We want to build an electric drone that takes off and lands vertically and cruises on a fixed wing. The buyers are system integrators who sell route inspection to pipeline and grid operators. They add their own ground station and often their own camera, and their crews work from field tracks with no runway. Plan for about 100 aircraft a year.

It has to carry 1 kg of stabilised daylight and thermal camera. The picture should cover anything from the horizon to straight down, at any heading, and stay level while the aircraft banks 30°. Other cameras must fit the same place: they come on four M3 screws on a 70 mm square, with one 12-way M12 connector. We need an hour at about 20 m/s, plus three minutes of hovering in all. Take-off mass should be 13 kg with the camera. Keep the span under 3.3 m, because the crews launch from small clearings. It travels in an estate car, so no packed piece may be longer than 1.3 m, and two people should have it together in 15 minutes with hand tools.

It will be treated roughly. A level landing at 1.5 m/s mustn't bend anything or put the camera on the ground. It'll stand in the sun with its outside at 50 °C, and it must fly through light rain. The crews have to be able to change a battery, a propeller or a control servo in the field without glue or a soldering iron.

# The design

The target is 13 kg, but plastic airframes grow, so I size everything for 15 kg, or 147 N. The hard cases are hovering at that weight, a 3 g gust at 28 m/s (any slower and the wing stalls first), and a landing at 1.5 m/s with a camera hanging under the nose.

**Lifting and pushing with different propellers**

Tilting the lift rotors forward for cruise would save a motor. A hovering propeller needs a large disc and a fine pitch, though. The 508 mm one I want has 178 mm of pitch. At 20 m/s it must turn at 20 / 0.178 = 112 rev/s, or 6,740 rpm, before it starts to push, and its motor stops at 6,600. A coarser pitch would hurt the hover, and each tilt joint would be one more thing to fail. So four fixed rotors lift, and one 380 mm pusher with 254 mm pitch drives the cruise. At 8,000 rpm its pitch speed is 34 m/s. The price is four idle drives carried through the cruise.

Each lift motor gives 66 N at its peak of 1.6 N m. Together that is 264 N, 1.8 times the 15 kg weight. Hovering takes 37 N each, and torque scales with thrust, so about 0.89 N m. The motors are rated at 0.85 N m. At 13 kg it would be 0.77. Hovering at 15 kg is therefore for minutes only.

The rotors stand 950 mm apart across and 1,000 mm along, on two booms. The same booms carry the tail. A tailplane with two fins would need three moving surfaces to steer in pitch and yaw; an inverted V at 45° does it with two, and a short flat top ties its slopes together. The pusher turns between the booms behind the pod, out of the camera's view ahead.

**Wing and energy**

A 1,050 mm centre panel of 288 mm chord and two outer panels tapering to 194 mm give 0.72 m². At 20 m/s and 15 kg the lift coefficient is 0.84. With a maximum of about 1.3, the wing stalls near 16 m/s. The span is 2,977 mm.

The battery holds 44.4 V × 22 Ah = 977 Wh. I use 80%, or 780 Wh. Ideal hover power is about 1.3 kW, say 2.1 kW in practice, so three minutes cost 105 Wh. With 30 W for electronics, 645 W remain for an hour's cruise. At 60% drive efficiency that allows 19 N of drag, a lift-to-drag ratio of 7.6. I expect better, but only flight will show it.

The main spar is a 25 × 22 mm carbon tube running through the centre panel. At 3 g, half the lift is 220 N acting 0.6 m outside the wing bolts: 132 N m on a section modulus of 614 mm³, or 215 MPa if this tube works alone. Half its plies lie at 45° because it also takes twist from the booms, so I want a load test on it. A 14 × 12 mm rear spar shares that twist.

**Skins that stay smooth in the sun**

Laminated skins would be lighter and stiffer. At 100 sets a year I prefer vacuum-formed ASA, which gives repeatable halves from one mould each, with no lay-up. The wing skins are 0.9 mm and weigh about 1.3 kg. The sheet expands much more than the carbon and wood inside, so spruce stringers about 30 mm apart hold it. Between stringers the 0.7 mm tail skin is as critical as any: with 28 mm clear between stringers it buckles at a strain of 3.6 × (0.7 / 28)² = 0.23%, about 24 K above the temperature at which it was bonded. Bonding at 35 °C puts that near 59 °C. No stringer passes over the boom sockets, and 65 mm between ribs there would give 3.6 × (0.9 / 65)² = 0.07%, or only 42 °C. A further rib outboard of each socket leaves 36 mm, which gives 3.6 × (0.9 / 36)² = 0.23%, or 59 °C again.

Ribs and pod frames are laser-cut birch plywood, with tabs that locate the pod's frames. Wing tips, tail feet, the tail top and the servo frames have shapes that sheet can't give, so they are printed in ASA. Motor mounts are milled aluminium; each encloses its speed controller, which lies on the aluminium cover and cools through it.

**Coming apart for the car**

The wing parts at x ±525 mm. Carbon joiners slide 200 mm into the main spar and 100 mm into the rear one, and a thumb screw from below latches each panel. With its joiners an outer wing is 1,164 mm long, the longest packed piece. Six threaded couplings join booms, wing and tail. Each has an M32 × 1.5 ring nut and a key, and its electrical contacts close inside it. A plain clamp would need no thread, but it would leave the boom's angle and the wiring to the crew. At full thrust a front boom bends its coupling with 66 N × 351 mm = 23 N m, about 52 MPa in the plug's 21.9 × 19 mm spigot, slots aside.

Four M5 bolts hold the wing on the pod. A floating drawer connector mates all its leads as the wing is set down. From there the leads run through the ribs and inside the booms.

**Control surfaces**

Ailerons and ruddervators are spruce. At 25 m/s an aileron needs about 383 Pa × 0.024 m² × 0.043 m × 0.2 = 0.08 N m. Its servo is rated at 0.25 N m, through a 1:1 link. Each servo lies flat behind a cover with four screws. Its lead ends in a latching plug, with its socket at most 9 × 6 mm and 25 mm long, which follows the servo out through a slot in the frame, 8 mm wide and 9.5 mm high. That takes 25 + 2 + 11.5 = 39 mm of slack, and I leave 60. Folded once behind the plug it needs 25 + 30 = 55 mm, and the tail, the tighter place, has 77 mm between frame and rib.

**The camera and the ground**

Two axes would follow a target, but the picture would tilt in a bank, so the gimbal has three: endless pan through a slip ring, roll of ±40°, and tilt from 40° up to 130° down. In a 30° bank, stops at 20° and 100° would fall 10° short of the horizon on the low side and 20° short of straight down on the high side. I estimate 0.04 N m of imbalance in pan with the aircraft on its side. The motor is rated at 0.12 N m.

The ball hangs 21 mm off the ground. Longer legs would help it but add mass and bending, so I use stiff springs: two bows of 8 mm 7075-T6, each making a left and a right leg, at about 52 N/mm a foot. At 1.5 m/s and 15 kg each foot takes 700 N and sinks 13.5 mm, which leaves 7.5 mm for the gimbal's rubber mounts. Stress at the saddle's end is 700 × 148 / 341 = 304 MPa. 6061-T6 would yield there.

**Supply, assembly and service**

One 12-cell pack drops in under the hatch. Four lift motors at 30 A and the pusher at 28 A make 148 A against the pack's 150 A. That leaves almost nothing for the electronics, so the autopilot must limit the sum. The drive branches have no fuses, since one blowing could drop the aircraft. The pack's own protection board cuts a short. On the ground a latched arming switch isolates the drives, while the electronics stay live until the battery plug is pulled.

The pod is built on its floor: frames, power board and avionics first, then the halves close over them. Legs, heat sink, pusher and gimbal go on from outside. Wing and tail are closed over their ribs and harness. In the field the wing is bolted down, the booms and tail are coupled, and the outer wings are latched.

**Check against the brief**

- Mass 13 kg: missed. My count, with prints taken as solid, is near 15 kg, and the formed skins are a large part of it. Even with no wing skins at all it would be over, so I have to ask the buyer whether 15 kg will do.
- Payload 1 kg: to be tested in flight; the gimbal comes to about 0.9 kg.
- Camera travel: met in level flight ahead and to the sides. Missed aft, where the legs and the pusher cross the picture. Folding the legs would still leave the pusher there, so the buyer must say whether turning the aircraft will do.
- Level picture in a 30° bank: met looking ahead or aft, with 40° of roll. Met toward the high wing, where straight down lies 90 + 30 = 120° down and the tilt reaches 130°. Missed toward the low wing: the horizon there lies 30° up, within the tilt's 40°, but the front boom, 259 mm above the ball's centre and 458 mm out, stands 29° up and crosses the low side's horizon, so the buyer's answer on turning the aircraft must cover this view too; how much the belly and the wing also hide has to be worked out.
- Camera interface: missed. The four M3 isolators on a 70 mm square and the 12-way M12 plug are there, but only for cameras whose neck passes the 46 mm hole in the belly and unscrews from its plate, which stays inside. The belly, and the tray above it with its 50 mm hole, must let a whole plate in from below, without lowering the ball or letting in rain.
- An hour at 20 m/s plus hover: to be tested.
- Span under 3.3 m: met, 2,977 mm.
- Packed length under 1.3 m: met, 1,164 mm.
- 15 minutes to assemble: to be tested.
- Landing at 1.5 m/s: to be drop-tested. The legs' sums hold for a level landing with the camera level, with little to spare. The gimbal's mounts aren't shown to: at 4 × 700 / 15 = 187 m/s² its 0.9 kg presses on them with 168 N, and whether they then give by less than 7.5 mm has to be worked out before the drop.
- 50 °C outside: to be tested. The sums give 59 °C, both between stringers and over the boom sockets.
- Light rain: to be tested. Foam seals close the hatch, the fairing and the wing joint, but the pod has open vents and a bare service socket in its side. The vents need hoods and the socket a cap, and neither is in the model yet.
- Field changes: met for battery and propellers, which come out with a plug, straps, screws and the pusher's nut. Missed for a servo: it comes out with its screws and its plug, but the M2 pins of its link are set with thread locker, which is a glue. They need a nylon patch, as the propeller screws have.

**Next**

1. Draw the camera's new way in, the vents' hoods and the service socket's cap, and specify a nylon patch for the pins of the servos' links. The model that follows has none of these, and isn't released until it has them all.
2. Get the buyer's two answers. A no to either reopens the airframe, so release waits for them as well.

The radio shares a finned heat sink with the pusher's controller. In still air on the ground I estimate it runs 24 K warm, so long waits with the radio on need watching. From 50 °C that leads to 74 °C, which I have to check against the radio's limit before release.

design.py (build123d, millimetres) builds the pieces and their assembly, and ends with product, the parts list, where each made piece names the folder of its shop programs. Its other words: bodies: what moves as one, the first standing still; joins: how the copies of a body hold; joints: a tree, each at 0 in the pose drawn; loops: pins that close a linkage; cables: drawn only; order: each copy with the way it comes from, and how far; show: about six seconds of the product at work; yearly: how many are made in a year; spec: the ratings, loads, sizes and flows of such a product; drives: what moves each axis; tools: tool points with their payload; balances: it walks, flies, swims or balances. Part 1 of 6:

FILE: design.py
"""XB-12 compound-wing drone: four lift rotors, a pusher, ailerons, ruddervators and a three-axis camera ball.

x runs along the span toward the left wing, y aft, z up. y = 0 lies midway between the rotors.
"""

import functools
import math
from bisect import bisect

from build123d import *


# ASA grows more with heat than its frames do. The wing and tail skins are bonded at 35 C on stringers about 30 apart, and so lie smooth up to 60 C
SEAM = 0.08  # half the bond line between two skins
BOND = 0.05  # bond line between a frame and its skin
PLY, THICK_PLY = 3, 4

# Booms and rotors
BOOM_X, BOOM_Z, ROTOR_Y = 475, 350, 500
BOOM_TUBE = (25, 22)
SOCKET_TUBE, SOCKET_FROM, SOCKET_TO = (30, 26), -127, 268
SOCKET_COLLAR, SOCKET_COLLAR_L, SOCKET_COLLAR_TAPER = (34.4, 30.1), 48, (32.2, 18)  # bridges the main spar's hole
FOOT_FROM = 872
SLEEVE_THREAD, SLEEVE_PITCH, SLEEVE_THREAD_L = 32, 1.5, 9
SLEEVE_RELIEF, SLEEVE_NECK_L = 29.6, 12
SLEEVE_COLLAR, SLEEVE_COLLAR_L = 34, 22
SLEEVE_SHANK, SLEEVE_L, SLEEVE_BORE, SLEEVE_STOP = 25.85, 47, 22, 20
PLUG_SPIGOT, PLUG_SPIGOT_L, PLUG_FLANGE, PLUG_FLANGE_L = 21.9, 30, 29, 3
PLUG_SHANK, PLUG_SHANK_L, PLUG_BORE = 21.85, 35, 19
NUT_D, NUT_FROM, NUT_TO, NUT_RELIEF, NUT_RELIEF_W, NUT_BORE, NUT_NOSE = 36, -11, 9, 32.6, 4.15, 25.4, 3
CLOCK_Z, CLOCK_SCREW, CLOCK_HOLE, CLOCK_GRIP = -17, 4, 4.4, (8, 8, 24)
CLOCK_ANGLES = ((0, -90), (-120, -120), (0, 0))  # front, rear and tail clocking screws, left and right, from straight down. No boom stands upright in another's socket
KEY, KEY_Z, KEY_TIP, KEY_SEAT, KEY_WAY = (4, 8), -18, 9.7, 4.03, 4.06  # the key enters its way before the contacts meet, and holds a boom to 0.2 degrees
INSERT_L, INSERT_GAP, INSERT_LUG = 12, 0.5, (3.9, 4)
DOWEL, SLEEVE_DOWEL_Z, PLUG_DOWEL_Z, MOUNT_DOWEL = (2, 6), -36.5, 25, 16  # one across each joint between wing and motor
BAND_D, BAND_W, BAND_BORE, BAND_EAR, BAND_SLIT = 29, 6, 25.05, (24, 10), 1.5
MOUNT_D, MOUNT_H, MOUNT_WALL, MOUNT_DECK, MOUNT_BLEND = 56, 30, 2, 3.5, 7
MOUNT_STUB, MOUNT_STUB_W, MOUNT_NECK = 33, 30, 29
MOUNT_FRONT_NECK, MOUNT_REAR_NECK, MOUNT_SEAT, MOUNT_SEAT_L, MOUNT_WAY = 76, 70, 25.05, 28, 23
MOUNT_EAR, MOUNT_EAR_BLEND, MOUNT_SLIT, PINCH_X = (24, 10, 13), 6.5, (2.5, 22), 19.5  # with the tail on, each mount is set level and clamped; then its dowel goes in
MOUNT_POST_X, MOUNT_POST_D, MOUNT_POCKET_R = 22, 8, 4.5
MOUNT_LEADS_Y, MOUNT_LEADS_DEPTH, MOUNT_OPEN = 36, 6, 12  # the phases leave the rim of the motor's base and go down through the neck
MOUNT_COVER_T = 1
LIFT_MOTOR = dict(d=60, h=35, base=6, stator=52, circle=25, screw=3, seat=24, shaft=4, stud=5, props=15)
PUSHER_MOTOR = dict(d=50, h=50, base=7, stator=41, circle=30, screw=4, seat=24, shaft=8, stud=27, props=0)
LIFT_BLADE = [(14, 15, 0, 0.42), (31, 20, 12, 0.3), (50, 50, 28, 0.09), (74, 66, 25, 0.055), (112, 58, 16, 0.05), (165, 44, 10, 0.05), (215, 31, 7.5, 0.06), (245, 21, 7, 0.07), (254, 12, 7, 0.1)]  # radius, chord, blade angle, thickness; the blades are drawn in one with their hub
PUSHER_BLADE = [(8, 16, 25, 0.5), (28, 21, 38, 0.3), (55, 30, 34, 0.14), (90, 32, 24, 0.1), (130, 26, 17, 0.09), (170, 17, 13, 0.09), (190, 7, 12, 0.1)]
LIFT_HUB, PUSHER_HUB = (58, 21, 12), (28, 14)
PEAK_THRUST, PUSHER_THRUST = 66, 45  # newtons, at the peak torque
ROTOR_ANGLES = (88, 76, 130, 62)  # left front, right front, left rear, right rear
ESC, PUSHER_ESC, PUSHER_ESC_Y = (22, 42, 12), (34, 54, 14), 169
SINK, SINK_FIN, SINK_FINS, SINK_PITCH = (56, 120, 1.5), (1.2, 12), 7, 6  # under the belly, for the radio and the pusher's controller: 2 W/K at 20 m/s, 0.25 in still air
SINK_Y, SINK_POSTS, SINK_DROP, SINK_GAP = 138, (48, 100), 30, 1

# Wing. A section is a chain of tangent arcs (radius as a share of the chord, heading at its end), then straight to the trailing edge.
WING_UPPER = ((0.018, 50), (0.09, 28), (0.35, 10), (1.1, 0), (None, -10))
WING_LOWER = ((0.016, 40), (0.09, 16), (0.25, 5), (1.1, 0), (None, -3.4))
WING_Z, WING_SKIN = 344, 0.9
CENTRE_X, ROOT_X, TIP_X = 524.5, 525, 1385
ROOT_LE, ROOT_CHORD, TIP_LE, TIP_CHORD = -124, 288, 6, 194
TIP_ROWS = [(0, 0, 0, 0, TIP_CHORD), (22, 2, 9, 5, 190), (46, 9, 22, 18, 183), (68, 21, 33, 44, 166), (86, 34, 38, 90, 133), (97, 43, 38, 145, 89), (102, 47, 38, 196, 42)]  # out, up, bank, aft, chord
TIP_WALL, TIP_NOSE = 1.1, (0.2, 0.8, 2.5, 6)  # the tip's hollow keeps so much further from the nose as the rake grows
MAIN_Y, MAIN_TUBE, MAIN_JOINER, MAIN_REACH = -35, (25, 22), (21.9, 19), 200
REAR_Y, REAR_TUBE, REAR_JOINER, REAR_REACH = 55, (14, 12), (11.8, 10), 100  # spars and joiners are bonded in a matched pair of gauges; this joiner has 0.2 of play
SPAR_TUBE, SPAR_ROOT_Y, SPAR_TIP_Y, SPAR_Z = (16, 14), -12, 64, BOOM_Z
SPAR_BLOCK, SPAR_BLOCK_LIPS, SPAR_BLOCK_WINDOW = (50, 16), (8.4, 4.2), (28, 9)  # saddles between the outer spar and its joiner
STRINGER, STRINGER_GAP = (4, 4), 0.1
STRINGER_LENGTHS = {"Centre": 913, "Outer": 852, "Long": 468, "Tail": 437, "Half": 383, "Medium": 281, "Short": 232, "Stub": 77}
CENTRE_STRINGERS = (  # kind, where it starts, upper or lower skin, and the y of each
    ("Centre", -456.5, 1, (-84, -54, -20, 9.5, 34.5, 104, 128)), ("Half", 73.5, 1, (70,)), ("Half", 73.5, -1, (-84, -52, -19, 12, 42, 73, 104, 135)))
OUTER_STRINGERS = (  # likewise, by share of the chord. They keep clear of the spars and the servo
    ("Outer", 529, 1, (0.165, 0.39, 0.52, 0.645)), ("Half", 533, 1, (0.295,)), ("Long", 908, 1, (0.25,)), ("Short", 529, 1, (0.76, 0.87)),
    ("Outer", 529, -1, (0.17, 0.29, 0.39, 0.645)), ("Long", 529, -1, (0.51,)), ("Medium", 1098, -1, (0.51,)), ("Short", 529, -1, (0.76, 0.895)))
TAIL_STRINGERS = (  # likewise, from the boom and the leading edge, on the outer or the inner skin
    ("Tail", 30.5, 1, (40, 72, 102, 132)), ("Tail", 30.5, -1, (40, 72, 132)), ("Stub", 30.5, -1, (102,)), ("Medium", 186.5, -1, (102,)))
NOSE_STRIP, TAIL_STRIP, STRIP_PLAY = (0.8, 11), (0.7, 9), 0.3  # wall and reach of the joining strips in the leading edges
SEAT_PLAY = 0.2  # a tube bonded in a cut hole
CENTRE_RIBS = (75, 205, 340, 455)
SOCKET_RIB = 494  # one more outboard of each boom socket, where no stringer passes, holds the skin
OUTER_RIBS = (ROOT_X + PLY / 2, ROOT_X + REAR_REACH - 5, ROOT_X + MAIN_REACH - 5, 910, 1100, 1250, TIP_X - PLY / 2)
RIB_TAIL, RIB_WEB = 22, 7
FRONT_WAY, MIDDLE_WAY, REAR_WAY = -90, 14, 94  # cable ways along the centre wing
WAY_HOLES = ((FRONT_WAY, 14), (REAR_WAY, 11))
BUSH_WALL, BUSH_L, WING_LEAD_HOLE = 0.5, 5, 8  # nylon liners in the cable holes of metal pieces
WING_PLUG_Y, WING_PLUG = 32, (16, 10, 12)
SADDLE_PLUG, SADDLE_NOSE, SADDLE_NECK, SADDLE_LEAD_IN, PLUG_PLATE_W = (88, 24, 14), (76, 14, 8), (56, 16, 10), 2, 38  # the wing plugs into the pod as it is set down
SADDLE_TAIL, SOCKET_LIFT = (76, 18, 12), 70
LATCH_Y, LATCH_BLOCK, LATCH_PIN, LATCH_SCREW_X, LATCH_GROOVE = 8, (21, 15, 25), 8, 511, (5, 5)
LATCH_UNDER, LATCH_DROP, LATCH_PIN_L, LATCH_FLANGE, LATCH_SCREW = 14, 16.5, 24, (13, 2), (14, 14, 8, 4)
LATCH_BORE = 8.5  # the pin floats in it, so that only the joiners place the wing
BOLT_X, BOLT_Y, BOLT_SEAT, BOLT_FOOT = 50, 70, 361, 329  # four M5 on 140 x 100, inside the fairing's seals
BEAM_T, BEAM_WEB, BEAM_FOOT, BEAM_UNDER, BEAM_RING, BEAM_SLOT = 10, 5, 14, 339.5, 33, (52, 12)
ROUTED_R = 2.6
ANTENNA_X, ANTENNA_Y, ANTENNA_Z, ANTENNA_BOSS, ANTENNA_FLANGE = 323, -5, 375, 18, (30, 24)
SMA, SMA_HOLE, SMA_PANEL, SMA_NUT = 6.35, 6.6, 3, (8, 2)  # SMA bulkhead socket, 1/4-36 UNS

# Control surfaces and their servos
FLAP_CHORD, FLAP_NOSE, FLAP_GAP, FLAP_END, FLAP_SPAR = 43, 3, 5.6, 0.5, 6
AILERON_X, AILERON_L, AILERON_THROW, RUDDER_THROW = 1055, 560, 20, 25
PIN, PIN_L, PIN_DEPTH, PIN_HOLE, HINGE_BLOCK = 2, 16, 9, 2.1, (8, 14)
HINGE_SHANK, HINGE_REACH, HINGE_KNUCKLE, HINGE_NOTCH = 3, 15, (4, 1.5, 1.2), (5, 1.2)  # a third hinge, at the horn, takes the link's force
HORN_T, HORN_DEPTH, HORN_MITRE, HORN_EYE, CRANK = 3, 16, 35, 3.2, (2, -16)
HORN_FOOT, HORN_FROM, HORN_SCREWS, HORN_PILOT = (24, 18, 2), -1.5, ((9, 6), (-9, 11)), 5  # it is bonded and screwed on the surface's face
LINK, LINK_T, LINK_W, LINK_HOLE, LINK_SHOULDER = 60, 1.5, 4, 3.03, (2.98, 1.8)
SERVO, SERVO_AXIS, SERVO_GAP, SERVO_LUG, SERVO_LUG_PITCH, SERVO_RISE = (10, 30, 32), 6, 3, 7, 18, 5.5
BAY, BAY_OPENING, BAY_POCKET, BAY_Y, BAY_COVER_T = (42, 74, 11.5), (36, 67), (30.6, 49), -18, 0.8
BAY_WALL, BAY_SCREWS, BAY_BOSS = 2, (26, 58), (5.5, 8)

# Tail
TAIL_FOIL = ((0.012, 45), (0.08, 20), (0.3, 7), (1.0, 0), (None, -4.1))
TAIL_LE, TAIL_CHORD, TAIL_TOP, TAIL_SLOPE, TAIL_SKIN = 905, 215, 708, 45, 0.7
TAIL_SETTING, TAIL_PIVOT = 2.8, 120  # its sections are set nose down, which trims the aircraft in cruise
TAIL_FROM, TAIL_TO, TAIL_BEND, TAIL_HORN = 30, 468, 40, 165  # along the slope, from the boom
TAIL_TUBE, TAIL_TUBE_Y, TAIL_TUBE_REACH, TAIL_WAY = (10, 8), 57, 18, 92
TAIL_RIBS = (TAIL_FROM + PLY / 2, 200, 330, TAIL_TO - PLY / 2)
TOP_WALL, TOP_RIBS, TOP_RIB_PITCH, TOP_END_T = 0.9, 5, 45, 2
FOOT_D, FOOT_TAPER, FOOT_TIP, FOOT_SEAT, FOOT_WALL = 30, 95, 9, 26.1, 2

# Pod: y, half width, belly, top, fullness below and above, widest line
POD_ROWS = [
    (-600, 17, 237, 271, 2, 2, 254), (-588, 35, 220, 287, 2.1, 2.1, 253), (-555, 58, 201, 308, 2.4, 2.4, 251), (-495, 77, 186, 329, 2.8, 2.8, 249),
    (-417, 89, 179, 346, 3.2, 3, 249), (-300, 97, 165, 365, 3.6, 3, 251), (-200, 99, 152, 376, 4, 3, 255), (-120, 99, 149, 381, 4, 3, 260),
    (-40, 99, 149, 384, 4, 3.1, 263), (60, 97, 149, 382, 4, 3.2, 262), (165, 90, 149, 366, 4, 3.1, 254), (240, 77, 152, 342, 3.8, 2.8, 247),
    (295, 58, 180, 316, 3, 2.6, 250), (338, 40, 212, 295, 2.6, 2.6, 254), (345, 40, 212, 295, 2.6, 2.6, 254)]
NOSE_Y, STERN_Y, POD_AXIS = POD_ROWS[0][0], POD_ROWS[-1][0], POD_ROWS[0][6]
POD_WALL, POD_DRAFT, POD_FIT = 1.3, 1.6, 0.06
FOAM, SEAL_GAP, SEAL_W, WING_SEAL_W, WING_SEAL_T, WING_SQUEEZE = 1, 0.7, 3.5, 4.5, 2, 0.7  # foam seals lie under the covers and the wing, in the saddle connector and under the ball's lid
SQUEEZE = FOAM - SEAL_GAP
SADDLE_RUN = 24  # the cut under the wing runs on until it meets the rim
CROWN_Y, CROWN_GAP, CROWN_LIP = -146.5, 0.5, (6.5, 1.8)  # where hatch and fairing meet, the hatch lies on a lip of the fairing's arch
HATCH_FROM, HATCH_TO, HATCH_SLOPE, FAIRING_TO, FAIRING_EDGE = -575, -150, 5.5, 250, 0.5
HATCH_SCREWS, FAIRING_SCREWS = ((42, -347), (68, -224), (60, -130)), (-138, 182)  # the hatch's are measured from its rear edge
ARCH_T, ARCH_RIM, ARCH_SEAT, HEAD_HOLE = 10, 5, 3, 6.5
STUD, STUD_HEAD, STUD_WELL, STUD_SEATS = 4, (7, 5), 7.5, (7.5, 7.5, 20)  # the hatch's captive studs are pushed shut, and a coin opens them by a quarter turn
STUD_FLATS, STUD_RING, STUD_PLAY, STUD_CLIP = 3.2, (6.5, 0.5), 2.5, (11, 7, 0.5)
SILL_EDGE = ((67, -2), (67, -160), (57, -255), (40, -325))
SILL_FRONT, SILL_EAR, TEE_NUT = -375, 7.5, (4, 10)
FAIRING_BAR_W, FAIRING_BAR_RIB, ARCH_TOE = 20, (4, 6, 80), 1.2
FLOOR_Z, FLOOR_FROM, FLOOR_TO, FLOOR_TAB, FLOOR_TAB_X = 180, -351, 250, 20, 45
FLOOR_TOP = FLOOR_Z + THICK_PLY
FLOOR_WINDOWS = ((-296, 80, 38), (-221, 80, 44), (-107, 130, 32), (-48, 136, 38), (25, 136, 62), (138, 56, 78), (146, 28, 108))  # y, width, length
HARDPOINT, HARDPOINT_SCREWS = (12, 34), (5, 13)
FRAME_Y, FRAME_TOP, FRAME_GAP, FRAME_SILL = BOLT_Y + HARDPOINT[0] / 2, 328, 2 * (BOLT_X - 10), 290
FRAME_WINDOW, FRAME_WINDOW_X, FRAME_WINDOW_Z = (44, 74), 56, 236
NOSE_FRAME_TOP, NOSE_WAY, NOSE_WAY_D, REAR_FRAME_RIM = 236, (68, 220), 14, 14
SEAM_STRIP, SEAM_STRIP_GAP = (20, 1.1), 0.12  # laps the pod's seam from inside
KEEL_STRIPS, CROWN_STRIP = ((-575, -426), (-349, -191), (-153, 74), (255, 337)), (255, 337)  # from and to
VENT, VENT_Y, VENT_Z = (34, 6), 205, (250, 264, 278)
SWITCH, SWITCH_AT, SERVICE, SERVICE_AT, PANEL_RIM = (24, 32), (-364, 262), (54, 20), (-238, 264), 9
SWITCH_PAD_X, SERVICE_PAD_X = 84, 90
NOSE_CAP, NOSE_SPIGOT, PITOT_THREAD = 6, (27, 8), 8
PITOT_BODY, PITOT_TUBE, PITOT_COVER = (9, 74), (6, 22), (10, 34)
RING, STREAMER, STREAMER_TURN, STREAMER_SHOULDER, STREAMER_SLANT = (27, 1.4), (26, 186, 1), 32, (10, 16), 15
LEG_Y, LEG_TOP, LEG_T, LEG_R, LEG_SLOPE, LEG_SOLE = (-172, 225), 145, 8, 48, 58, 3
LEG_KNEE, LEG_W, LEG_FOOT_W = 73, 32, 18  # 52 N/mm a foot: the bow springs back from a landing at 2 m/s, and the ball stays off the ground to 1.7
LEG_TOE = 47  # long enough to lie across the die while the ankle is bent over its radius punch
LEG_SADDLE, LEG_SADDLE_WALL, LEG_SADDLE_R, LEG_SADDLE_GAP = (88, LEG_W, FLOOR_Z - LEG_TOP), 2, 4.5, 0.5  # the bow bears on its two ends, and is bolted near its middle
LEG_BOLTS, LEG_BOSS, SADDLE_SCREWS, SADDLE_BOSS = (20, 20), (10, 12), (78, 22), (9, 11)
LEG_BAR = (12, 34, 3)  # backs the floor over a saddle's end
FIREWALL_T, FIREWALL_SCREWS, FIREWALL_OPEN, PUSHER_PLATE_T, PUSHER_LEADS = 6, (42, 44), 42, 3, (12, 29)  # the phases pass below the motor's base
WEB_X, WEB_RIM, WEB_TAB, WEB_TAB_Z = 29, 13, 10, (174, 318)  # two webs tie the firewall to the stern frame

# Supply and avionics
BATTERY, BATTERY_PLAY, BATTERY_HANDLE, BATTERY_HANDLE_Y = (92, 196, 120), 0.5, (70, 12, 24), -8  # it drops straight into its bay
BATTERY_PAD, BATTERY_PAD_Y = (64, 28, 5), (-333, -260, -172)
BATTERY_BACK, BATTERY_Z = FLOOR_FROM + BATTERY[1] + 2 * BATTERY_PLAY, FLOOR_TOP + BATTERY_PAD[2]
BATTERY_Y = (FLOOR_FROM + BATTERY_BACK) / 2
BATTERY_PLUG, BATTERY_PLUG_Y, BATTERY_PLUG_DEPTH, BATTERY_POLES, BATTERY_PIN = (36, 16, 30), 72, 12, 14, (7, 10)
SHROUD, CATCH, BARB, BARB_Z = 2, (10, 1.5), 0.6, (3, 7)
BATTERY_FRAME_TOP, BATTERY_FRAME_GAP, BATTERY_FRAME_SILL, BATTERY_FRAME_WINDOW, BATTERY_FRAME_WINDOW_AT = 320, 76, 226, (32, 100), (68, 252)
RAIL_X, RAIL_H, RAIL_TAB, RAIL_TAB_Y = BATTERY[0] / 2 + BATTERY_PLAY + PLY / 2, 30, 12, (-333, -260, -182)
STRAP, STRAP_Y, STRAP_SLOT = (20, 1.5), (-300, -218), (22, 2.5)
BOARD, BOARD_LIFT, TRAY_LIFT = (112, 146, 2), 10, 40
BOARD_Z = FLOOR_TOP + BOARD_LIFT
BOARD_HOLES = [(x, y) for x in (-26, 26) for y in (-18, 68)]
BATTERY_PADS, LIFT_PLUG_X, LIFT_PLUG_Y, PUSHER_PLUG_Y, PLUG_POLES = -46, 46, (-32, -12), -52, 7.2
RAIL_PLUGS = {"5V A": (-50, 9), "5V B": (-50, 53), "7V4 left": (50, 31), "7V4 right": (-50, 31), "12V gimbal": (50, 9), "12V radio": (50, 53)}
SENSE_PLUG, SWITCH_PLUG = (-36, -67), (46, -67)
TRAY, TRAY_Y = (64, 98), 25
TRAY_Z = BOARD_Z + BOARD[2] + TRAY_LIFT
SOCKET_PLATE_Z, PLUG_PLATE_Z = TRAY_Z + PLY + SOCKET_LIFT, BOOM_Z - BEAM_SLOT[1] / 2
AUTOPILOT, DAMPER_T = (44, 78, 18), 5
RADIO, RADIO_Y, RECEIVER, RECEIVER_AT = (36, 58, 14), 109, (34, 48, 12), (-47, 125)
AIR_SENSOR, AIR_SENSOR_Y = (24, 16, 10), -476
COMPASS, COMPASS_Y = (24, 20, 8), -360  # under the hatch sill, 300 from the power leads

# Camera gimbal, measured from the ball's centre
BALL_Y, BALL_Z, BALL_R, BALL_WALL, BALL_TILT = -417, 91, 70, 1.6, 18
BALL_HALF, BALL_SIDE_T, BALL_LID_T, CHEEK_FROM = 44, 3, 1.5, 45
BALL_COLUMN_R, BALL_COLUMN_D = 44, 6
LID_D, LID_LEDGE = 104, (98, 1.5)
WINDOW_X, WINDOW_D, WINDOW_T, WINDOW_BORE, WINDOW_SINK = 21.5, 29, 1.5, 26, 1.5
BEZEL, BEZEL_Y, BEZEL_CORNER, BEZEL_DRAFT, BEZEL_T = (78, 42), -67, 11, 12, 4.5
CAMERA_TRAY_T, CAMERA_TRAY_Z, CAMERA_TRAY_Y, CAMERA_FLANGE_Z = 2, -18.5, (-28, 21), -30
CAMERA_TRAY_SCREWS, CAMERA_SLIDE = ((-20, -25.5), (13, -25.5)), 16  # the cameras go in from the side, and slide this far forward to the windows
CAMERA_FRONT, CAMERA_BACK, CAMERA_SCREWS, DAYLIGHT_CAMERA, THERMAL_CAMERA = -63, 21, (-23, 9), (35, 60), (30, 52)
CAMERA_BARREL, CAMERA_LENS = 25, 22  # the barrels stand in the windows' bores, which leave a field of 70 degrees
BALL_WEIGHT, BALL_WEIGHT_Y = (38, 18, 4.7), 62  # two weights on a flat at the back balance the ball in tilt
CAMERA_HALF, GIMBAL_BOARD, GIMBAL_BOARD_Y = -CAMERA_TRAY_Z - CAMERA_TRAY_T, (30, 36, 8), 6
BIG_MOTOR, SMALL_MOTOR, MOTOR_BORE, MOTOR_THREAD = dict(d=42, h=16, circle=25, screw=3), dict(d=35, h=14, circle=19, screw=2.5), 8, 6
IDLER, IDLER_HUB, IDLER_SHOULDER, AXLE_FLANGE = (12, 21, 5), (38, 7), 18.5, (25, 2)  # bearing 6801
PILOT, PILOT_HOLE = (11.98, 1.5), 12.03  # the tilt motor's pilot and the axle lie in two holes that are reamed in line
YOKE_X, YOKE_Y, YOKE_T, YOKE_H, YOKE_R, YOKE_FRONT = BALL_HALF + SMALL_MOTOR["h"], 74, 4, 28, 44, -21
YOKE_BACK = YOKE_Y + YOKE_T
BALL_SOCKET, BALL_PLUG, BALL_PLUG_AT = (7, 5, 10), (5.4, 4.2, 7), (19, 9)  # the ball's lead ends in a plug that passes through the axle
CHEEK_SCREW_Y, CHEEK_SEAT, CHEEK_R, CHEEK_SLOT_R, CHEEK_PIP, CHEEK_PIP_ANGLE = 16.5, 2.5, 53, 30, (4, 2), -41
ARM_Z, ARM_Y, ARM_T, ARM_W, ARM_R, ARM_END, ARM_WAY = 75, YOKE_BACK + BIG_MOTOR["h"], 5, 34, 55, 18, 24
ROLL_RANGE, TILT_RANGE = 40, (-40, 130)  # the controller's; tilt counts downward from level
# Past each range a bonded dowel stops the unpowered axis before it winds up its leads
ROLL_STOP, ROLL_STOP_R, ARM_NOSE = (4, 24), 23.8, 27  # it stands in the arm under the motor, and the yoke's lower edge meets it
TILT_STOP, TILT_STOP_R, TILT_STOP_ANGLE, STOP_SLOT = (4, 14), 17, -30, (8, 6)  # it stands in the yoke, and runs in a slot round the lid's hub
PAN_AFT = 17  # the pan axis runs within 6 of the centre of gravity of all that it turns
PAN_Y = BALL_Y + PAN_AFT
DRUM_D, DRUM_FROM, DRUM_TO, DRUM_SCREW_X = 58, 82, 115, 13.5
COLLAR_D, COLLAR_H, COLLAR_BORE, BELLY_HOLE = 40, 20, 16, 46
GIMBAL_SQUARE, GIMBAL_PLATE_T, GIMBAL_HUB, ISOLATOR = 70, 3, 54, (10, 12)  # four M3 on a 70 square
GIMBAL_PLATE_Z = BALL_Z + ARM_Z + ARM_T + COLLAR_H + BIG_MOTOR["h"]
NOSE_TRAY_Z, NOSE_TRAY_FROM, NOSE_TRAY_OPEN = GIMBAL_PLATE_Z - ISOLATOR[1] - PLY, -488, 50
SLIP_RING, SLIP_FLANGE, SLIP_SCREWS, PAN_LEAD_SLOT = (12.4, 14), (8, 2.5), 32, (19, 6)
GIMBAL_THREAD, GIMBAL_PLUG = (12, 8), (15, 20)  # M12 connector, IEC 61076-2-101

WAY_HOLE, SMALL_WAY_HOLE = 10, 6
COUNTERSINK = {3: 6.8, 4: 9}  # ISO 10642
CLEAR = {2: 2.4, 2.5: 2.9, 3: 3.4, 4: 4.5, 5: 5.5}  # ISO 273, medium
PITCH = {2: 0.4, 2.5: 0.45, 3: 0.5, 4: 0.7, 5: 0.8, 8: 1.25}
TAPPING_PILOT, LEAD_IN, TAB_PLAY = 1.8, 0.5, 0.2
ON = (Align.CENTER, Align.CENTER, Align.MIN)
UNDER = (Align.CENTER, Align.CENTER, Align.MAX)


# ---------------------------------------------------------------- Geometry


def polar(r, angle):
    return r * math.cos(math.radians(angle)), r * math.sin(math.radians(angle))


def tan(angle):
    return math.tan(math.radians(angle))


def solve(f, lo, hi):
    """Where f changes its sign between lo and hi."""
    rising = f(hi) > f(lo)
    for _ in range(36):
        mid = (lo + hi) / 2
        lo, hi = (lo, mid) if (f(mid) > 0) == rising else (mid, hi)
    return mid


def steps(a, b, count):
    return [a + (b - a) * k / count for k in range(count + 1)]


def cross(circle):
    """Four holes on a bolt circle, set as an X."""
    return [polar(circle / 2, a) for a in (45, 135, 225, 315)]


def at(origin, z_dir=(0, 0, 1), x_dir=None):
    return Plane(origin=origin, x_dir=x_dir, z_dir=z_dir).location


def opposite(place):
    """The place on the other side of the aircraft, for a piece that is symmetric about its own x = 0."""
    p = Plane(place)
    return at((-p.origin.X, p.origin.Y, p.origin.Z), (-p.z_dir.X, p.z_dir.Y, p.z_dir.Z), (p.x_dir.X, -p.x_dir.Y, -p.x_dir.Z))


def both(*places):
    """These places on the left, then the same on the right."""
    return [*places, *map(opposite, places)]


def plate(outline, thickness, plane=Plane.XY, centred=False):
    with BuildPart() as part:
        with BuildSketch(plane):
            add(outline)
        extrude(amount=thickness / 2 if centred else thickness, both=centred)
    return part.part


def turned(profile):
    """A solid about z from corners (diameter, z)."""
    with BuildPart() as part:
        with BuildSketch(Plane.XZ):
            with BuildLine():
                Polyline([(d / 2, z) for d, z in profile], close=True)
            make_face()
        revolve(axis=Axis.Z)
    return part.part


def mirrored(piece):
    with BuildPart() as part:
        add(piece)
        mirror(about=Plane.YZ, mode=Mode.REPLACE)
    return part.part


def foil_arcs(foil, chord):
    """Centre, radius and the two headings of each arc of one side. The last radius brings the straight run to the trailing edge."""
    y, z, was, arcs = 0, 0, 90, []
    for share, heading in foil:
        (c0, s0), (c1, s1) = polar(1, was), polar(1, heading)
        r = share * chord if share else ((y - chord) * s1 / c1 - z) / (c1 - c0 - (s0 - s1) * s1 / c1)
        arcs.append((Vector(y + r * s0, z - r * c0), r, was, heading))
        y, z, was = y + r * (s0 - s1), z + r * (c1 - c0), heading
    return arcs


def foil_height(foil, chord, y, out=0):
    for centre, r, _, heading in foil_arcs(foil, chord):
        if y <= centre.X + polar(r + out, heading + 90)[0]:
            return centre.Y + math.sqrt(max((r + out) ** 2 - (y - centre.X) ** 2, 0))
    return (y - chord) * tan(heading) + out / polar(1, heading)[0]


def foil_edges(foil, chord, side, out=0, short=0):
    """One side of a section from the nose aft, standing out from the core and ending short of the trailing edge."""
    edges = []
    for centre, r, was, heading in foil_arcs(foil, chord):
        points = [centre + Vector(*polar(r + out, a + 90)) for a in (was, (was + heading) / 2, heading)]
        edges.append(Edge.make_three_point_arc(*[(p.X, side * p.Y) for p in points]))
    return [*edges, Edge.make_line(edges[-1] @ 1, (chord - short, side * foil_height(foil, chord, chord - short, out)))]


def airfoil(upper, lower, chord, out=0, short=0):
    top, bottom = foil_edges(upper, chord, 1, out, short), foil_edges(lower, chord, -1, out, short)
    return Wire([*top, Edge.make_line(top[-1] @ 1, bottom[-1] @ 1), *bottom])


def skin_section(foil, chord, side, wall, short):
    outer, inner = foil_edges(foil, chord, side, wall, short), foil_edges(foil, chord, side, 0, short)
    return Wire([*outer, Edge.make_line(outer[-1] @ 1, inner[-1] @ 1), *inner, Edge.make_line(inner[0] @ 0, outer[0] @ 0)])


def planform(x):
    """Leading edge and chord of the wing's core at x."""
    share = (x - ROOT_X) / (TIP_X - ROOT_X)
    return ROOT_LE + (TIP_LE - ROOT_LE) * share, ROOT_CHORD + (TIP_CHORD - ROOT_CHORD) * share


def wing_height(y, side, x=ROOT_X, out=0):
    le, chord = planform(x)
    return WING_Z + side * foil_height(WING_UPPER if side > 0 else WING_LOWER, chord, y - le, out)


def station(x, y, z):
    """The plane of a section: chord along y, thickness along z."""
    return Plane((x, y, z), (0, 1, 0), (1, 0, 0))


POD_RATES = [[(v - u) / (b[0] - a[0]) for u, v in zip(a, b)] for a, b in zip(POD_ROWS, POD_ROWS[1:])]
POD_SLOPES = [POD_RATES[0], *([2 * p * q / (p + q) if p * q > 0 else 0 for p, q in zip(a, b)] for a, b in zip(POD_RATES, POD_RATES[1:])), POD_RATES[-1]]
POD_STATIONS = [NOSE_Y, -594, -586, -575, -560, -540, *range(-515, 210, 30), 230, 253, 275, 295, 312, 326, 337, STERN_Y]


def pod_row(y):
    """The pod's sizes at y, on curves that pass through the rows and never overshoot them."""
    k = min(max(bisect([row[0] for row in POD_ROWS], y) - 1, 0), len(POD_ROWS) - 2)
    h = POD_ROWS[k + 1][0] - POD_ROWS[k][0]
    t = (y - POD_ROWS[k][0]) / h
    return [(1 + 2 * t) * (1 - t) ** 2 * a + t * (1 - t) ** 2 * h * p + t * t * (3 - 2 * t) * b + t * t * (t - 1) * h * q
            for a, b, p, q in zip(POD_ROWS[k], POD_ROWS[k + 1], POD_SLOPES[k], POD_SLOPES[k + 1])]


def pod_point(y, angle, inset=0):
    """x and z on the left half at y, from the keel (-90) to the crown (90), that far under the outer face."""
    if inset:
        here, before, after = pod_point(y, angle), pod_point(y, max(angle - 0.1, -90)), pod_point(y, min(angle + 0.1, 90))
        length = math.dist(before, after)
        nx, nz = (after[1] - before[1]) / length, (before[0] - after[0]) / length
        aft = pod_point(y + 0.1, angle)
        depth = inset * math.hypot(1, ((aft[0] - here[0]) * nx + (aft[1] - here[1]) * nz) / 0.1)
        return (here[0] - nx * depth if abs(angle) < 90 else 0), here[1] - nz * depth
    _, half, belly, top, below, above, mid = pod_row(y)
    c, s = polar(1, angle)
    power, high = (above, top - mid) if s > 0 else (below, mid - belly)
    r = (abs(c) ** power + abs(s) ** power) ** (-1 / power)
    return half * r * c, mid + r * s * (high - tan(POD_DRAFT) * half * r * c)


def pod_width(y, z, inset=POD_WALL + POD_FIT):
    return pod_point(y, solve(lambda a: pod_point(y, a, inset)[1] - z, -90, 90), inset)[0]


def pod_height(y, x, side, inset=POD_WALL + POD_FIT):
    """z of the crown's side (1) or the keel's (-1) at x."""
    return pod_point(y, side * solve(lambda a: pod_point(y, side * a, inset)[0] - x, 0, 90) if x else 90 * side, inset)[1]


def spline(points):
    return Edge.make_spline([Vector(*p) for p in points], parameters=list(range(len(points))))


def pod_side(y, inset=0):
    """The left half of a section, from keel to crown."""
    return spline([(x + SEAM, y, z) for x, z in (pod_point(y, a, inset) for a in steps(-90, 90, 20))])


def pod_crown(y, inset=0):
    """The upper half of a section, from side to side."""
    half = [pod_point(y, a, inset) for a in steps(0, 90, 10)]
    return spline([(x, y, z) for x, z in half] + [(-x, y, z) for x, z in half[-2::-1]])


def between(outer, inner):
    return Wire([outer, Edge.make_line(outer @ 1, inner @ 1), inner, Edge.make_line(inner @ 0, outer @ 0)])


def closed(edge):
    return Wire([edge, Edge.make_line(edge @ 1, edge @ 0)])


def pod_section(y, inset=POD_WALL + POD_FIT):
    """The whole section at y, as x and z."""
    half = [pod_point(y, a, inset) for a in steps(-90, 90, 20)]
    return Face(Wire([spline(half), spline([(-x, z) for x, z in half])]))


def symmetric(points):
    """A flat outline whose left edge runs through these points."""
    left, right = spline(points), spline([(-x, y) for x, y in points])
    return Face(Wire([left, Edge.make_line(left @ 1, right @ 1), right, Edge.make_line(right @ 0, left @ 0)]))


def deck(y0, y1, z, thickness):
    """The outline of a level plate that reaches both walls of the pod."""
    return symmetric([(min(pod_width(y, z), pod_width(y, z + thickness)), y) for y in steps(y0, y1, max(round((y1 - y0) / 25), 4))])


HATCH = Plane((0, HATCH_TO, WING_Z), (1, 0, 0), (0, *polar(1, 90 + HATCH_SLOPE)))
BALL = Location((0, BALL_Y, BALL_Z))
TILTED = BALL * Rot(-BALL_TILT, 0, 0)
FOOT = at((-BOOM_X, TAIL_LE, BOOM_Z), (polar(1, 90 + TAIL_SLOPE)[0], 0, polar(1, 90 + TAIL_SLOPE)[1]), (polar(1, TAIL_SLOPE)[0], 0, polar(1, TAIL_SLOPE)[1]))  # the right one, on the boom's axis
SETTING = Pos(0, TAIL_PIVOT, 0) * Rot(TAIL_SETTING, 0, 0) * Pos(0, -TAIL_PIVOT, 0)
SLOPE = FOOT * SETTING  # the right one; x runs up it
HINGE_SWEEP = math.degrees(math.atan2(TIP_LE + TIP_CHORD - ROOT_LE - ROOT_CHORD, TIP_X - ROOT_X))
AILERON = dict(upper=-WING_UPPER[-1][1], lower=-WING_LOWER[-1][1], skin=WING_SKIN, start=-AILERON_L / 2, end=AILERON_L / 2)
RUDDER = dict(upper=-TAIL_FOIL[-1][1], lower=-TAIL_FOIL[-1][1], skin=TAIL_SKIN, start=TAIL_FROM + FLAP_END - TAIL_HORN, end=TAIL_TO - FLAP_END - TAIL_HORN)


def hinge_rise(flap):
    return FLAP_CHORD * (tan(flap["upper"]) - tan(flap["lower"])) / 2


def wedge(flap, y0, y1, out):
    """The section of a control surface, or of what lies next to it, measured from the hinge line."""
    top = [(y, (FLAP_CHORD - y) * tan(flap["upper"]) + out - hinge_rise(flap)) for y in (y0, y1)]
    bottom = [(y, (y - FLAP_CHORD) * tan(flap["lower"]) - out - hinge_rise(flap)) for y in (y0, y1)]
    return [bottom[0], bottom[1], top[1], top[0]]


def bay(flap):
    """The servo bay on the inside of the lower skin, measured from the hinge line at the horn: x forward, y along the span."""
    c, s = polar(1, flap["lower"])
    ahead, up = Vector(0, -c, -s), Vector(0, -s, c)
    height = (hinge_rise(flap) + FLAP_CHORD * tan(flap["lower"])) * c
    return at(ahead * (math.sqrt(LINK ** 2 - (SERVO_RISE - height) ** 2) + SERVO[1] / 2 - SERVO_AXIS) - up * height, up, ahead)


AILERON_HINGE = Location((AILERON_X, sum(planform(AILERON_X)), WING_Z + hinge_rise(AILERON)), (0, 0, HINGE_SWEEP)) * Pos(0, -FLAP_CHORD, 0)
RUDDER_HINGE = Location((TAIL_HORN, TAIL_CHORD - FLAP_CHORD, 0))  # on the slope


# ---------------------------------------------------------------- Pod


def saddle(gap=SEAL_GAP, run_on=SADDLE_RUN):
    """What is trimmed from the pod, seen from the side: the hatch, the wing and the fairing, with that gap under them."""
    with BuildSketch() as sketch:
        rim = WING_Z - gap
        Polygon((NOSE_Y, rim + (NOSE_Y - HATCH_TO) * tan(HATCH_SLOPE)), (HATCH_TO, rim), (STERN_Y, rim), (STERN_Y, rim + 60), (NOSE_Y, rim + 60), align=None)
        under = foil_edges(WING_LOWER, ROOT_CHORD, -1, WING_SKIN + gap, -run_on)
        nose, tail = under[0] @ 0, under[-1] @ 1
        with Locations((ROOT_LE, WING_Z)):
            add(Face(Wire([*under, *Wire.make_polygon([tail, tail + (0, 5), nose + (0, 5), nose], close=False).edges()])))
    return sketch.sketch


def side_openings(left):
    with BuildSketch() as sketch:
        with Locations([(VENT_Y, z) for z in VENT_Z]):
            SlotOverall(*VENT)
        if left:
            for place, (length, height) in ((SWITCH_AT, SWITCH), (SERVICE_AT, SERVICE)):
                with Locations(place):
                    RectangleRounded(length + 1, height + 1, ROUTED_R + 0.9)
    return sketch.sketch


def belly_openings():
    """For the gimbal, the legs' saddles and the heat sink. They drain the pod too."""
    with BuildSketch() as sketch:
        with Locations((0, PAN_Y)):
            Circle(BELLY_HOLE / 2)
        with Locations([(0, y) for y in LEG_Y]):
            RectangleRounded(LEG_SADDLE[0] + 2 * LEG_SADDLE_GAP, LEG_SADDLE[1] + 2 * LEG_SADDLE_GAP, LEG_SADDLE_R + LEG_SADDLE_GAP)
        with Locations((0, SINK_Y)):
            RectangleRounded(SINK[0] + 2 * SINK_GAP, SINK[1] + 2 * SINK_GAP, ROUTED_R + 0.5)
    return sketch.sketch


@functools.cache
def pod_shell():
    return Solid.make_loft([between(pod_side(y), pod_side(y, POD_WALL)) for y in POD_STATIONS])


def pod_half(left):
    with BuildPart() as pod:
        add(pod_shell())
        with BuildSketch(Plane.YZ.offset(-1)):
            add(saddle())
            add(side_openings(left))
        extrude(amount=120, mode=Mode.SUBTRACT)
        with BuildSketch(Plane.XY.offset(LEG_TOP)):
            add(belly_openings())
        extrude(amount=50, mode=Mode.SUBTRACT)
    return pod.part


def make_pod_left():
    return pod_half(True)


def make_pod_right():
    return mirrored(pod_half(False))


def seam_line(y, side, inset):
    """The pod's section across its keel (-1) or its crown (1), a little wider than a seam strip."""
    wall, end = pod_side(y, inset), (1 + side) / 2
    half = [wall @ solve(lambda t: (wall @ t).X - x, end, end - side / 3) for x in (0.3 * SEAM_STRIP[0], 0.6 * SEAM_STRIP[0])]
    return spline([*((-p.X, y, p.Z) for p in half[::-1]), (0, y, (wall @ end).Z), *half])


@functools.cache
def seam_band(side):
    inset = POD_WALL + SEAM_STRIP_GAP
    return Solid.make_loft([between(seam_line(y, side, inset), seam_line(y, side, inset + SEAM_STRIP[1])) for y in POD_STATIONS])


def seam_chord(ends, side):
    """The middle and the slope of the straight line between a seam strip's ends."""
    front, back = (pod_height(y, 0, side) for y in ends)
    return (0, sum(ends) / 2, (front + back) / 2), math.degrees(math.atan2(back - front, ends[1] - ends[0]))


def seam_strip(ends, side):
    """It lies half on either half of the pod."""
    middle, slope = seam_chord(ends, side)
    with BuildPart() as strip:
        add(seam_band(side))
        with Locations(Location(middle, (slope, 0, 0))):
            Box(SEAM_STRIP[0], (ends[1] - ends[0]) / polar(1, slope)[0], 2 * SEAM_STRIP[0], mode=Mode.INTERSECT)
    return strip.part


def make_keel_strip_1():
    return seam_strip(KEEL_STRIPS[0], -1)


def make_keel_strip_2():
    return seam_strip(KEEL_STRIPS[1], -1)


def make_keel_strip_3():
    return seam_strip(KEEL_STRIPS[2], -1)


def make_keel_strip_4():
    return seam_strip(KEEL_STRIPS[3], -1)


def make_crown_strip():
    return seam_strip(CROWN_STRIP, 1)


def crown_shell(y0, y1, plane=Plane.XY, outer=0, inner=POD_WALL, count=18):
    return Solid.make_loft([plane.to_local_coords(between(pod_crown(y, outer), pod_crown(y, inner))) for y in steps(y0, y1, count)])


def crown_room(y0, y1, inset, count, plane=Plane.XY):
    return Solid.make_loft([plane.to_local_coords(closed(pod_crown(y, inset))) for y in steps(y0, y1, count)])


def hatch_openings():
    """The studs' holes, and the trim that brings the rear edge up to the fairing."""
    y = CROWN_Y - CROWN_GAP / 2
    half = [HATCH.to_local_coords(Vector(pod_width(y, z, 0), y, z)) for z in (WING_Z - 6, WING_Z + 10, WING_Z + 22, WING_Z + 30)]
    edge = [*((p.X, p.Y) for p in half), (0, HATCH.to_local_coords(Vector(0, y, pod_row(y)[3])).Y), *((-p.X, p.Y) for p in half[::-1])]
    with BuildSketch() as sketch:
        with BuildLine():
            Spline(edge)
            x, v = edge[0]
            Polyline((-x, v), (-x - 10, v), (-x - 10, v + 25), (x + 10, v + 25), (x + 10, v), (x, v))
        make_face()
        with Locations([(side * x, v) for x, v in HATCH_SCREWS for side in (1, -1)]):
            Circle(STUD_WELL / 2)
    return sketch.sketch


def make_hatch():
    with BuildPart() as hatch:
        add(crown_shell(HATCH_FROM, HATCH_TO + 15, HATCH))
        split(bisect_by=Plane.XY, keep=Keep.TOP)
        extrude(hatch_openings(), amount=50, dir=(0, 0, 1), mode=Mode.SUBTRACT)
    return hatch.part

def fairing_openings():
    """The scallops that follow the wing's upper face, the trim that blunts the rear edge, and the two screw holes."""
    end = solve(lambda y: pod_row(y)[3] - WING_Z - FAIRING_EDGE, 0, FAIRING_TO)
    rear = [(pod_width(end - u, WING_Z + FAIRING_EDGE, 0), end - u) for u in (16, 8, 2.5)]
    edge = [(pod_width(y, wing_height(y, 1, out=WING_SKIN + 0.6), POD_WALL), y) for y in (ROOT_LE + u for u in (2, 8, 18, 34, 60, 100, 150, 200, 245, ROOT_CHORD))]
    with BuildSketch() as sketch:
        with BuildLine():
            Spline(edge)
            RadiusArc(edge[0], (edge[0][0] + 8, ROOT_LE - 3), -10)
            RadiusArc(edge[-1], (edge[-1][0] + 5, ROOT_LE + ROOT_CHORD + 3), 6)
            Polyline((edge[0][0] + 8, ROOT_LE - 3), (110, ROOT_LE - 3), (110, ROOT_LE + ROOT_CHORD + 3), (edge[-1][0] + 5, ROOT_LE + ROOT_CHORD + 3))
        make_face()
        mirror(about=Plane.YZ)
        with BuildLine():
            Spline(*rear, (0, end), *[(-x, y) for x, y in rear[::-1]])
            x, y = rear[0]
            Polyline((-x, y), (-x - 10, y), (-x - 10, end + 10), (x + 10, end + 10), (x + 10, y), (x, y))
        make_face()
        with Locations([(0, y) for y in FAIRING_SCREWS]):
            Circle(HEAD_HOLE / 2)
    return sketch.sketch


def make_fairing():
    with BuildPart() as fairing:
        add(crown_shell(CROWN_Y + CROWN_GAP / 2, FAIRING_TO))
        split(bisect_by=Plane.XY.offset(WING_Z), keep=Keep.TOP)
        with BuildSketch(Plane.XY.offset(WING_Z - 1)):
            add(fairing_openings())
        extrude(amount=50, mode=Mode.SUBTRACT)
    return fairing.part


def make_rim_seal():
    """Foam tape, all round the pod's rim."""
    with BuildPart() as seal:
        add(crown_shell(HATCH_FROM, FAIRING_TO, outer=0.2, inner=SEAL_W, count=40))
        with BuildSketch(Plane.YZ):
            add(saddle())
            add(saddle(-SQUEEZE, -SKIN_SHORT), mode=Mode.SUBTRACT)
        extrude(amount=120, both=True, mode=Mode.INTERSECT)
    return seal.part


def make_crown_seal():
    with BuildPart() as seal:
        add(crown_shell(CROWN_Y - CROWN_LIP[0], CROWN_Y - CROWN_GAP, outer=POD_WALL - SQUEEZE, inner=POD_WALL + SEAL_GAP, count=2))
        split(bisect_by=Plane.XY.offset(WING_Z + SQUEEZE), keep=Keep.TOP)
    return seal.part


@functools.cache
def make_left_wing_seal():
    """Foam tape on the wing, under the fairing's edge."""
    with BuildPart() as seal:
        add(crown_shell(HATCH_TO, FAIRING_TO, outer=POD_WALL - WING_SQUEEZE, inner=WING_SEAL_W))
        with BuildSketch(station(0, ROOT_LE, WING_Z)):
            add(Face(skin_section(WING_UPPER, ROOT_CHORD, 1, WING_SKIN + WING_SEAL_T, -SKIN_SHORT)))
            add(Face(skin_section(WING_UPPER, ROOT_CHORD, 1, WING_SKIN, -2 * SKIN_SHORT)), mode=Mode.SUBTRACT)
        extrude(amount=120, mode=Mode.INTERSECT)
        split(bisect_by=Plane.XY.offset(WING_Z + SQUEEZE), keep=Keep.TOP)
    return seal.part


def make_right_wing_seal():
    return mirrored(make_left_wing_seal())


def arch(plane, y, windows):
    """A frame bonded under a cover. It stands on the sill, and its toes on the rim's seal. windows: x, half width and how far the top lies under its rim."""
    middle = plane.from_local_coords((0, y, 0)).Y
    with BuildPart() as frame:
        add(crown_room(middle - 16, middle + 16, POD_WALL + 2 * BOND, 4, plane))
        with BuildSketch(Plane.XY.offset(-SEAL_GAP)):  # the toes end blunt
            toes = [(pod_width(*list(plane.from_local_coords((0, v, ARCH_TOE)))[1:]), v) for v in (y - ARCH_T / 2, y + ARCH_T / 2)]
            Polygon(*toes, *[(-x, v) for x, v in toes[::-1]], align=None)
        extrude(amount=60, mode=Mode.INTERSECT)
        with Locations([(side * (min(toes)[0] + SEAL_W), y, 0) for side in (1, -1)]):
            Box(4 * SEAL_W, 2 * ARCH_T, 2 * SEAL_GAP, align=UNDER, mode=Mode.SUBTRACT)
        crown = frame.part.bounding_box().max.Z - ARCH_RIM
        for x, half, under in windows:
            if crown - under > 8:
                with BuildSketch(Plane.XZ.offset(-y)):
                    with Locations((x, -SEAL_GAP)):
                        Ellipse(half, crown - under)
                extrude(amount=ARCH_T, both=True, mode=Mode.SUBTRACT)
    return frame.part


def hatch_arch(k):
    """Each stud seats in a well, and its ring rises in a recess underneath."""
    x, y = HATCH_SCREWS[k]
    with BuildPart() as frame:
        add(arch(HATCH, y, [(0, x - ARCH_T / 2 - 1, 3)]))
        with Locations((x, y, STUD_SEATS[k]), (-x, y, STUD_SEATS[k])):
            Cylinder(STUD_WELL / 2, 50, align=ON, mode=Mode.SUBTRACT)
            Hole(CLEAR[STUD] / 2)
        with Locations((x, y, STUD_PLAY), (-x, y, STUD_PLAY)):
            Cylinder(STUD_WELL / 2, 10, align=UNDER, mode=Mode.SUBTRACT)
    return frame.part


def make_hatch_front_arch():
    return hatch_arch(0)


def make_hatch_middle_arch():
    return hatch_arch(1)


def make_hatch_rear_arch():
    return hatch_arch(2)


def fairing_arch(y):
    with BuildPart() as frame:
        add(arch(Plane.XY.offset(WING_Z), y, [(side * 28, 22, 4) for side in (1, -1)]))
        with Locations((0, y, ARCH_SEAT)):
            Cylinder(HEAD_HOLE / 2, 50, align=ON, mode=Mode.SUBTRACT)
            Cylinder(CLEAR[3] / 2, 20, mode=Mode.SUBTRACT)
    return frame.part


def make_fairing_front_arch():
    """Its lip reaches under the hatch, and leads what enters the joint down to the rim."""
    (reach, thick), y, inset = CROWN_LIP, FAIRING_SCREWS[0], POD_WALL + SEAL_GAP
    with BuildPart() as lip:
        add(crown_shell(CROWN_Y - reach, y - ARCH_T / 2 + 1, Plane.XY.offset(WING_Z), inset, inset + thick, 4))
        split(bisect_by=Plane.XY, keep=Keep.TOP)
    with BuildPart() as frame:
        add(fairing_arch(y))
        add(lip.part)
    return frame.part


def make_fairing_rear_arch():
    return fairing_arch(FAIRING_SCREWS[1])


def make_hatch_sill():
    rim = [HATCH.from_local_coords((0, y, -SEAL_GAP)) for y in steps(SILL_FRONT, SILL_EDGE[0][1], 14)]
    with BuildSketch() as outline:
        add(symmetric([(pod_width(p.Y, p.Z), HATCH.to_local_coords(p).Y) for p in rim]))
        with BuildSketch(mode=Mode.SUBTRACT) as opening:
            Polygon(*[(-x, y) for x, y in SILL_EDGE], *SILL_EDGE[::-1], (SILL_EDGE[0][0], 10), (-SILL_EDGE[0][0], 10), align=None)
            fillet(opening.vertices().group_by(Axis.Y)[0], 20)
        x, y = HATCH_SCREWS[2]
        with Locations((x + 5, y), (-x - 5, y)):
            SlotCenterToCenter(10, 2 * SILL_EAR)
        with Locations([(side * x, y) for x, y in HATCH_SCREWS for side in (1, -1)]):
            Circle(CLEAR[STUD] / 2, mode=Mode.SUBTRACT)
    return plate(outline.sketch, PLY)


def fairing_bar(y):
    """A ribbed cross bar whose ends follow the pod's wall. It carries a tee nut for the fairing."""
    top, depth = WING_Z - SEAL_GAP, PLY + FAIRING_BAR_RIB[1]
    with BuildPart() as bar:
        add(crown_room(y - FAIRING_BAR_W, y + FAIRING_BAR_W, POD_WALL + POD_FIT, 4, Plane.XY.offset(top - PLY)))
        with BuildSketch(Plane.XY.offset(PLY)):  # the toes end blunt
            toes = [(pod_width(v, top - depth + ARCH_TOE), v) for v in (y - FAIRING_BAR_W / 2, y + FAIRING_BAR_W / 2)]
            Polygon(*toes, *[(-x, v) for x, v in toes[::-1]], align=None)
        extrude(amount=-depth, mode=Mode.INTERSECT)
        with Locations((0, y, 0)):
            Box(FAIRING_BAR_RIB[2], FAIRING_BAR_W - 2 * FAIRING_BAR_RIB[0], FAIRING_BAR_RIB[1] + 1, align=UNDER, mode=Mode.SUBTRACT)
            Hole((TEE_NUT[0] + SEAT_PLAY) / 2)
    return bar.part


def make_fairing_front_bar():
    return fairing_bar(FAIRING_SCREWS[0])


def make_fairing_rear_bar():
    return fairing_bar(FAIRING_SCREWS[1])


def corners(size, y=0):
    return [(u * size[0] / 2, y + v * size[1] / 2) for u in (1, -1) for v in (1, -1)]


LEG_HOLES, SINK_HOLES = corners(LEG_BOLTS), corners(SINK_POSTS, SINK_Y)
SADDLE_HOLES = [hole for y in LEG_Y for hole in corners(SADDLE_SCREWS, y)]
FLOOR_HOLES = [*((hole, CLEAR[4]) for hole in SADDLE_HOLES), *((hole, CLEAR[3]) for hole in (*SINK_HOLES, *BOARD_HOLES))]


def make_floor():
    with BuildSketch() as outline:
        add(deck(FLOOR_FROM, FLOOR_TO, FLOOR_Z, THICK_PLY))
        with Locations((0, FLOOR_FROM - PLY / 2), (0, FLOOR_TO + PLY / 2)):
            Rectangle(2 * FLOOR_TAB, PLY)
        with GridLocations(2 * FLOOR_TAB_X, 2 * FRAME_Y + THICK_PLY, 2, 2):
            Rectangle(FLOOR_TAB + TAB_PLAY, THICK_PLY + TAB_PLAY, mode=Mode.SUBTRACT)
        with Locations((0, BATTERY_BACK + PLY / 2)), GridLocations(2 * FLOOR_TAB_X, 0, 2, 1):
            Rectangle(FLOOR_TAB + TAB_PLAY, PLY + TAB_PLAY, mode=Mode.SUBTRACT)
        with Locations([(x, y) for x in (RAIL_X, -RAIL_X) for y in RAIL_TAB_Y]):
            Rectangle(PLY + TAB_PLAY, RAIL_TAB + TAB_PLAY, mode=Mode.SUBTRACT)
        for hole, d in FLOOR_HOLES:
            with Locations(hole):
                Circle(d / 2, mode=Mode.SUBTRACT)
        for y, width, length in FLOOR_WINDOWS:
            with Locations((0, y)):
                RectangleRounded(width, length, 12, mode=Mode.SUBTRACT)
    return plate(outline.sketch, THICK_PLY)


def make_leg_bar():
    with BuildPart() as bar:
        Box(*LEG_BAR, align=UNDER)
        with GridLocations(0, SADDLE_SCREWS[1], 1, 2):
            CounterSinkHole(CLEAR[4] / 2, COUNTERSINK[4] / 2, counter_sink_angle=90)
    return bar.part


def leg_saddle_outline():
    with BuildSketch() as outline:
        RectangleRounded(*LEG_SADDLE[:2], LEG_SADDLE_R)
    return outline.sketch


def leg_saddle_pocket(screws, boss):
    """It leaves a boss on the wall at each of these screws."""
    with BuildSketch() as pocket:
        Rectangle(LEG_SADDLE[0] - 2 * LEG_SADDLE_WALL, LEG_SADDLE[1] - 2 * LEG_SADDLE_WALL)
        with Locations([(x, y + math.copysign(boss / 2, y)) for x, y in corners(screws)]):
            SlotCenterToCenter(boss, boss, rotation=90, mode=Mode.SUBTRACT)
        offset(amount=-LEG_SADDLE_R)
        offset(amount=LEG_SADDLE_R)
    return pocket.sketch
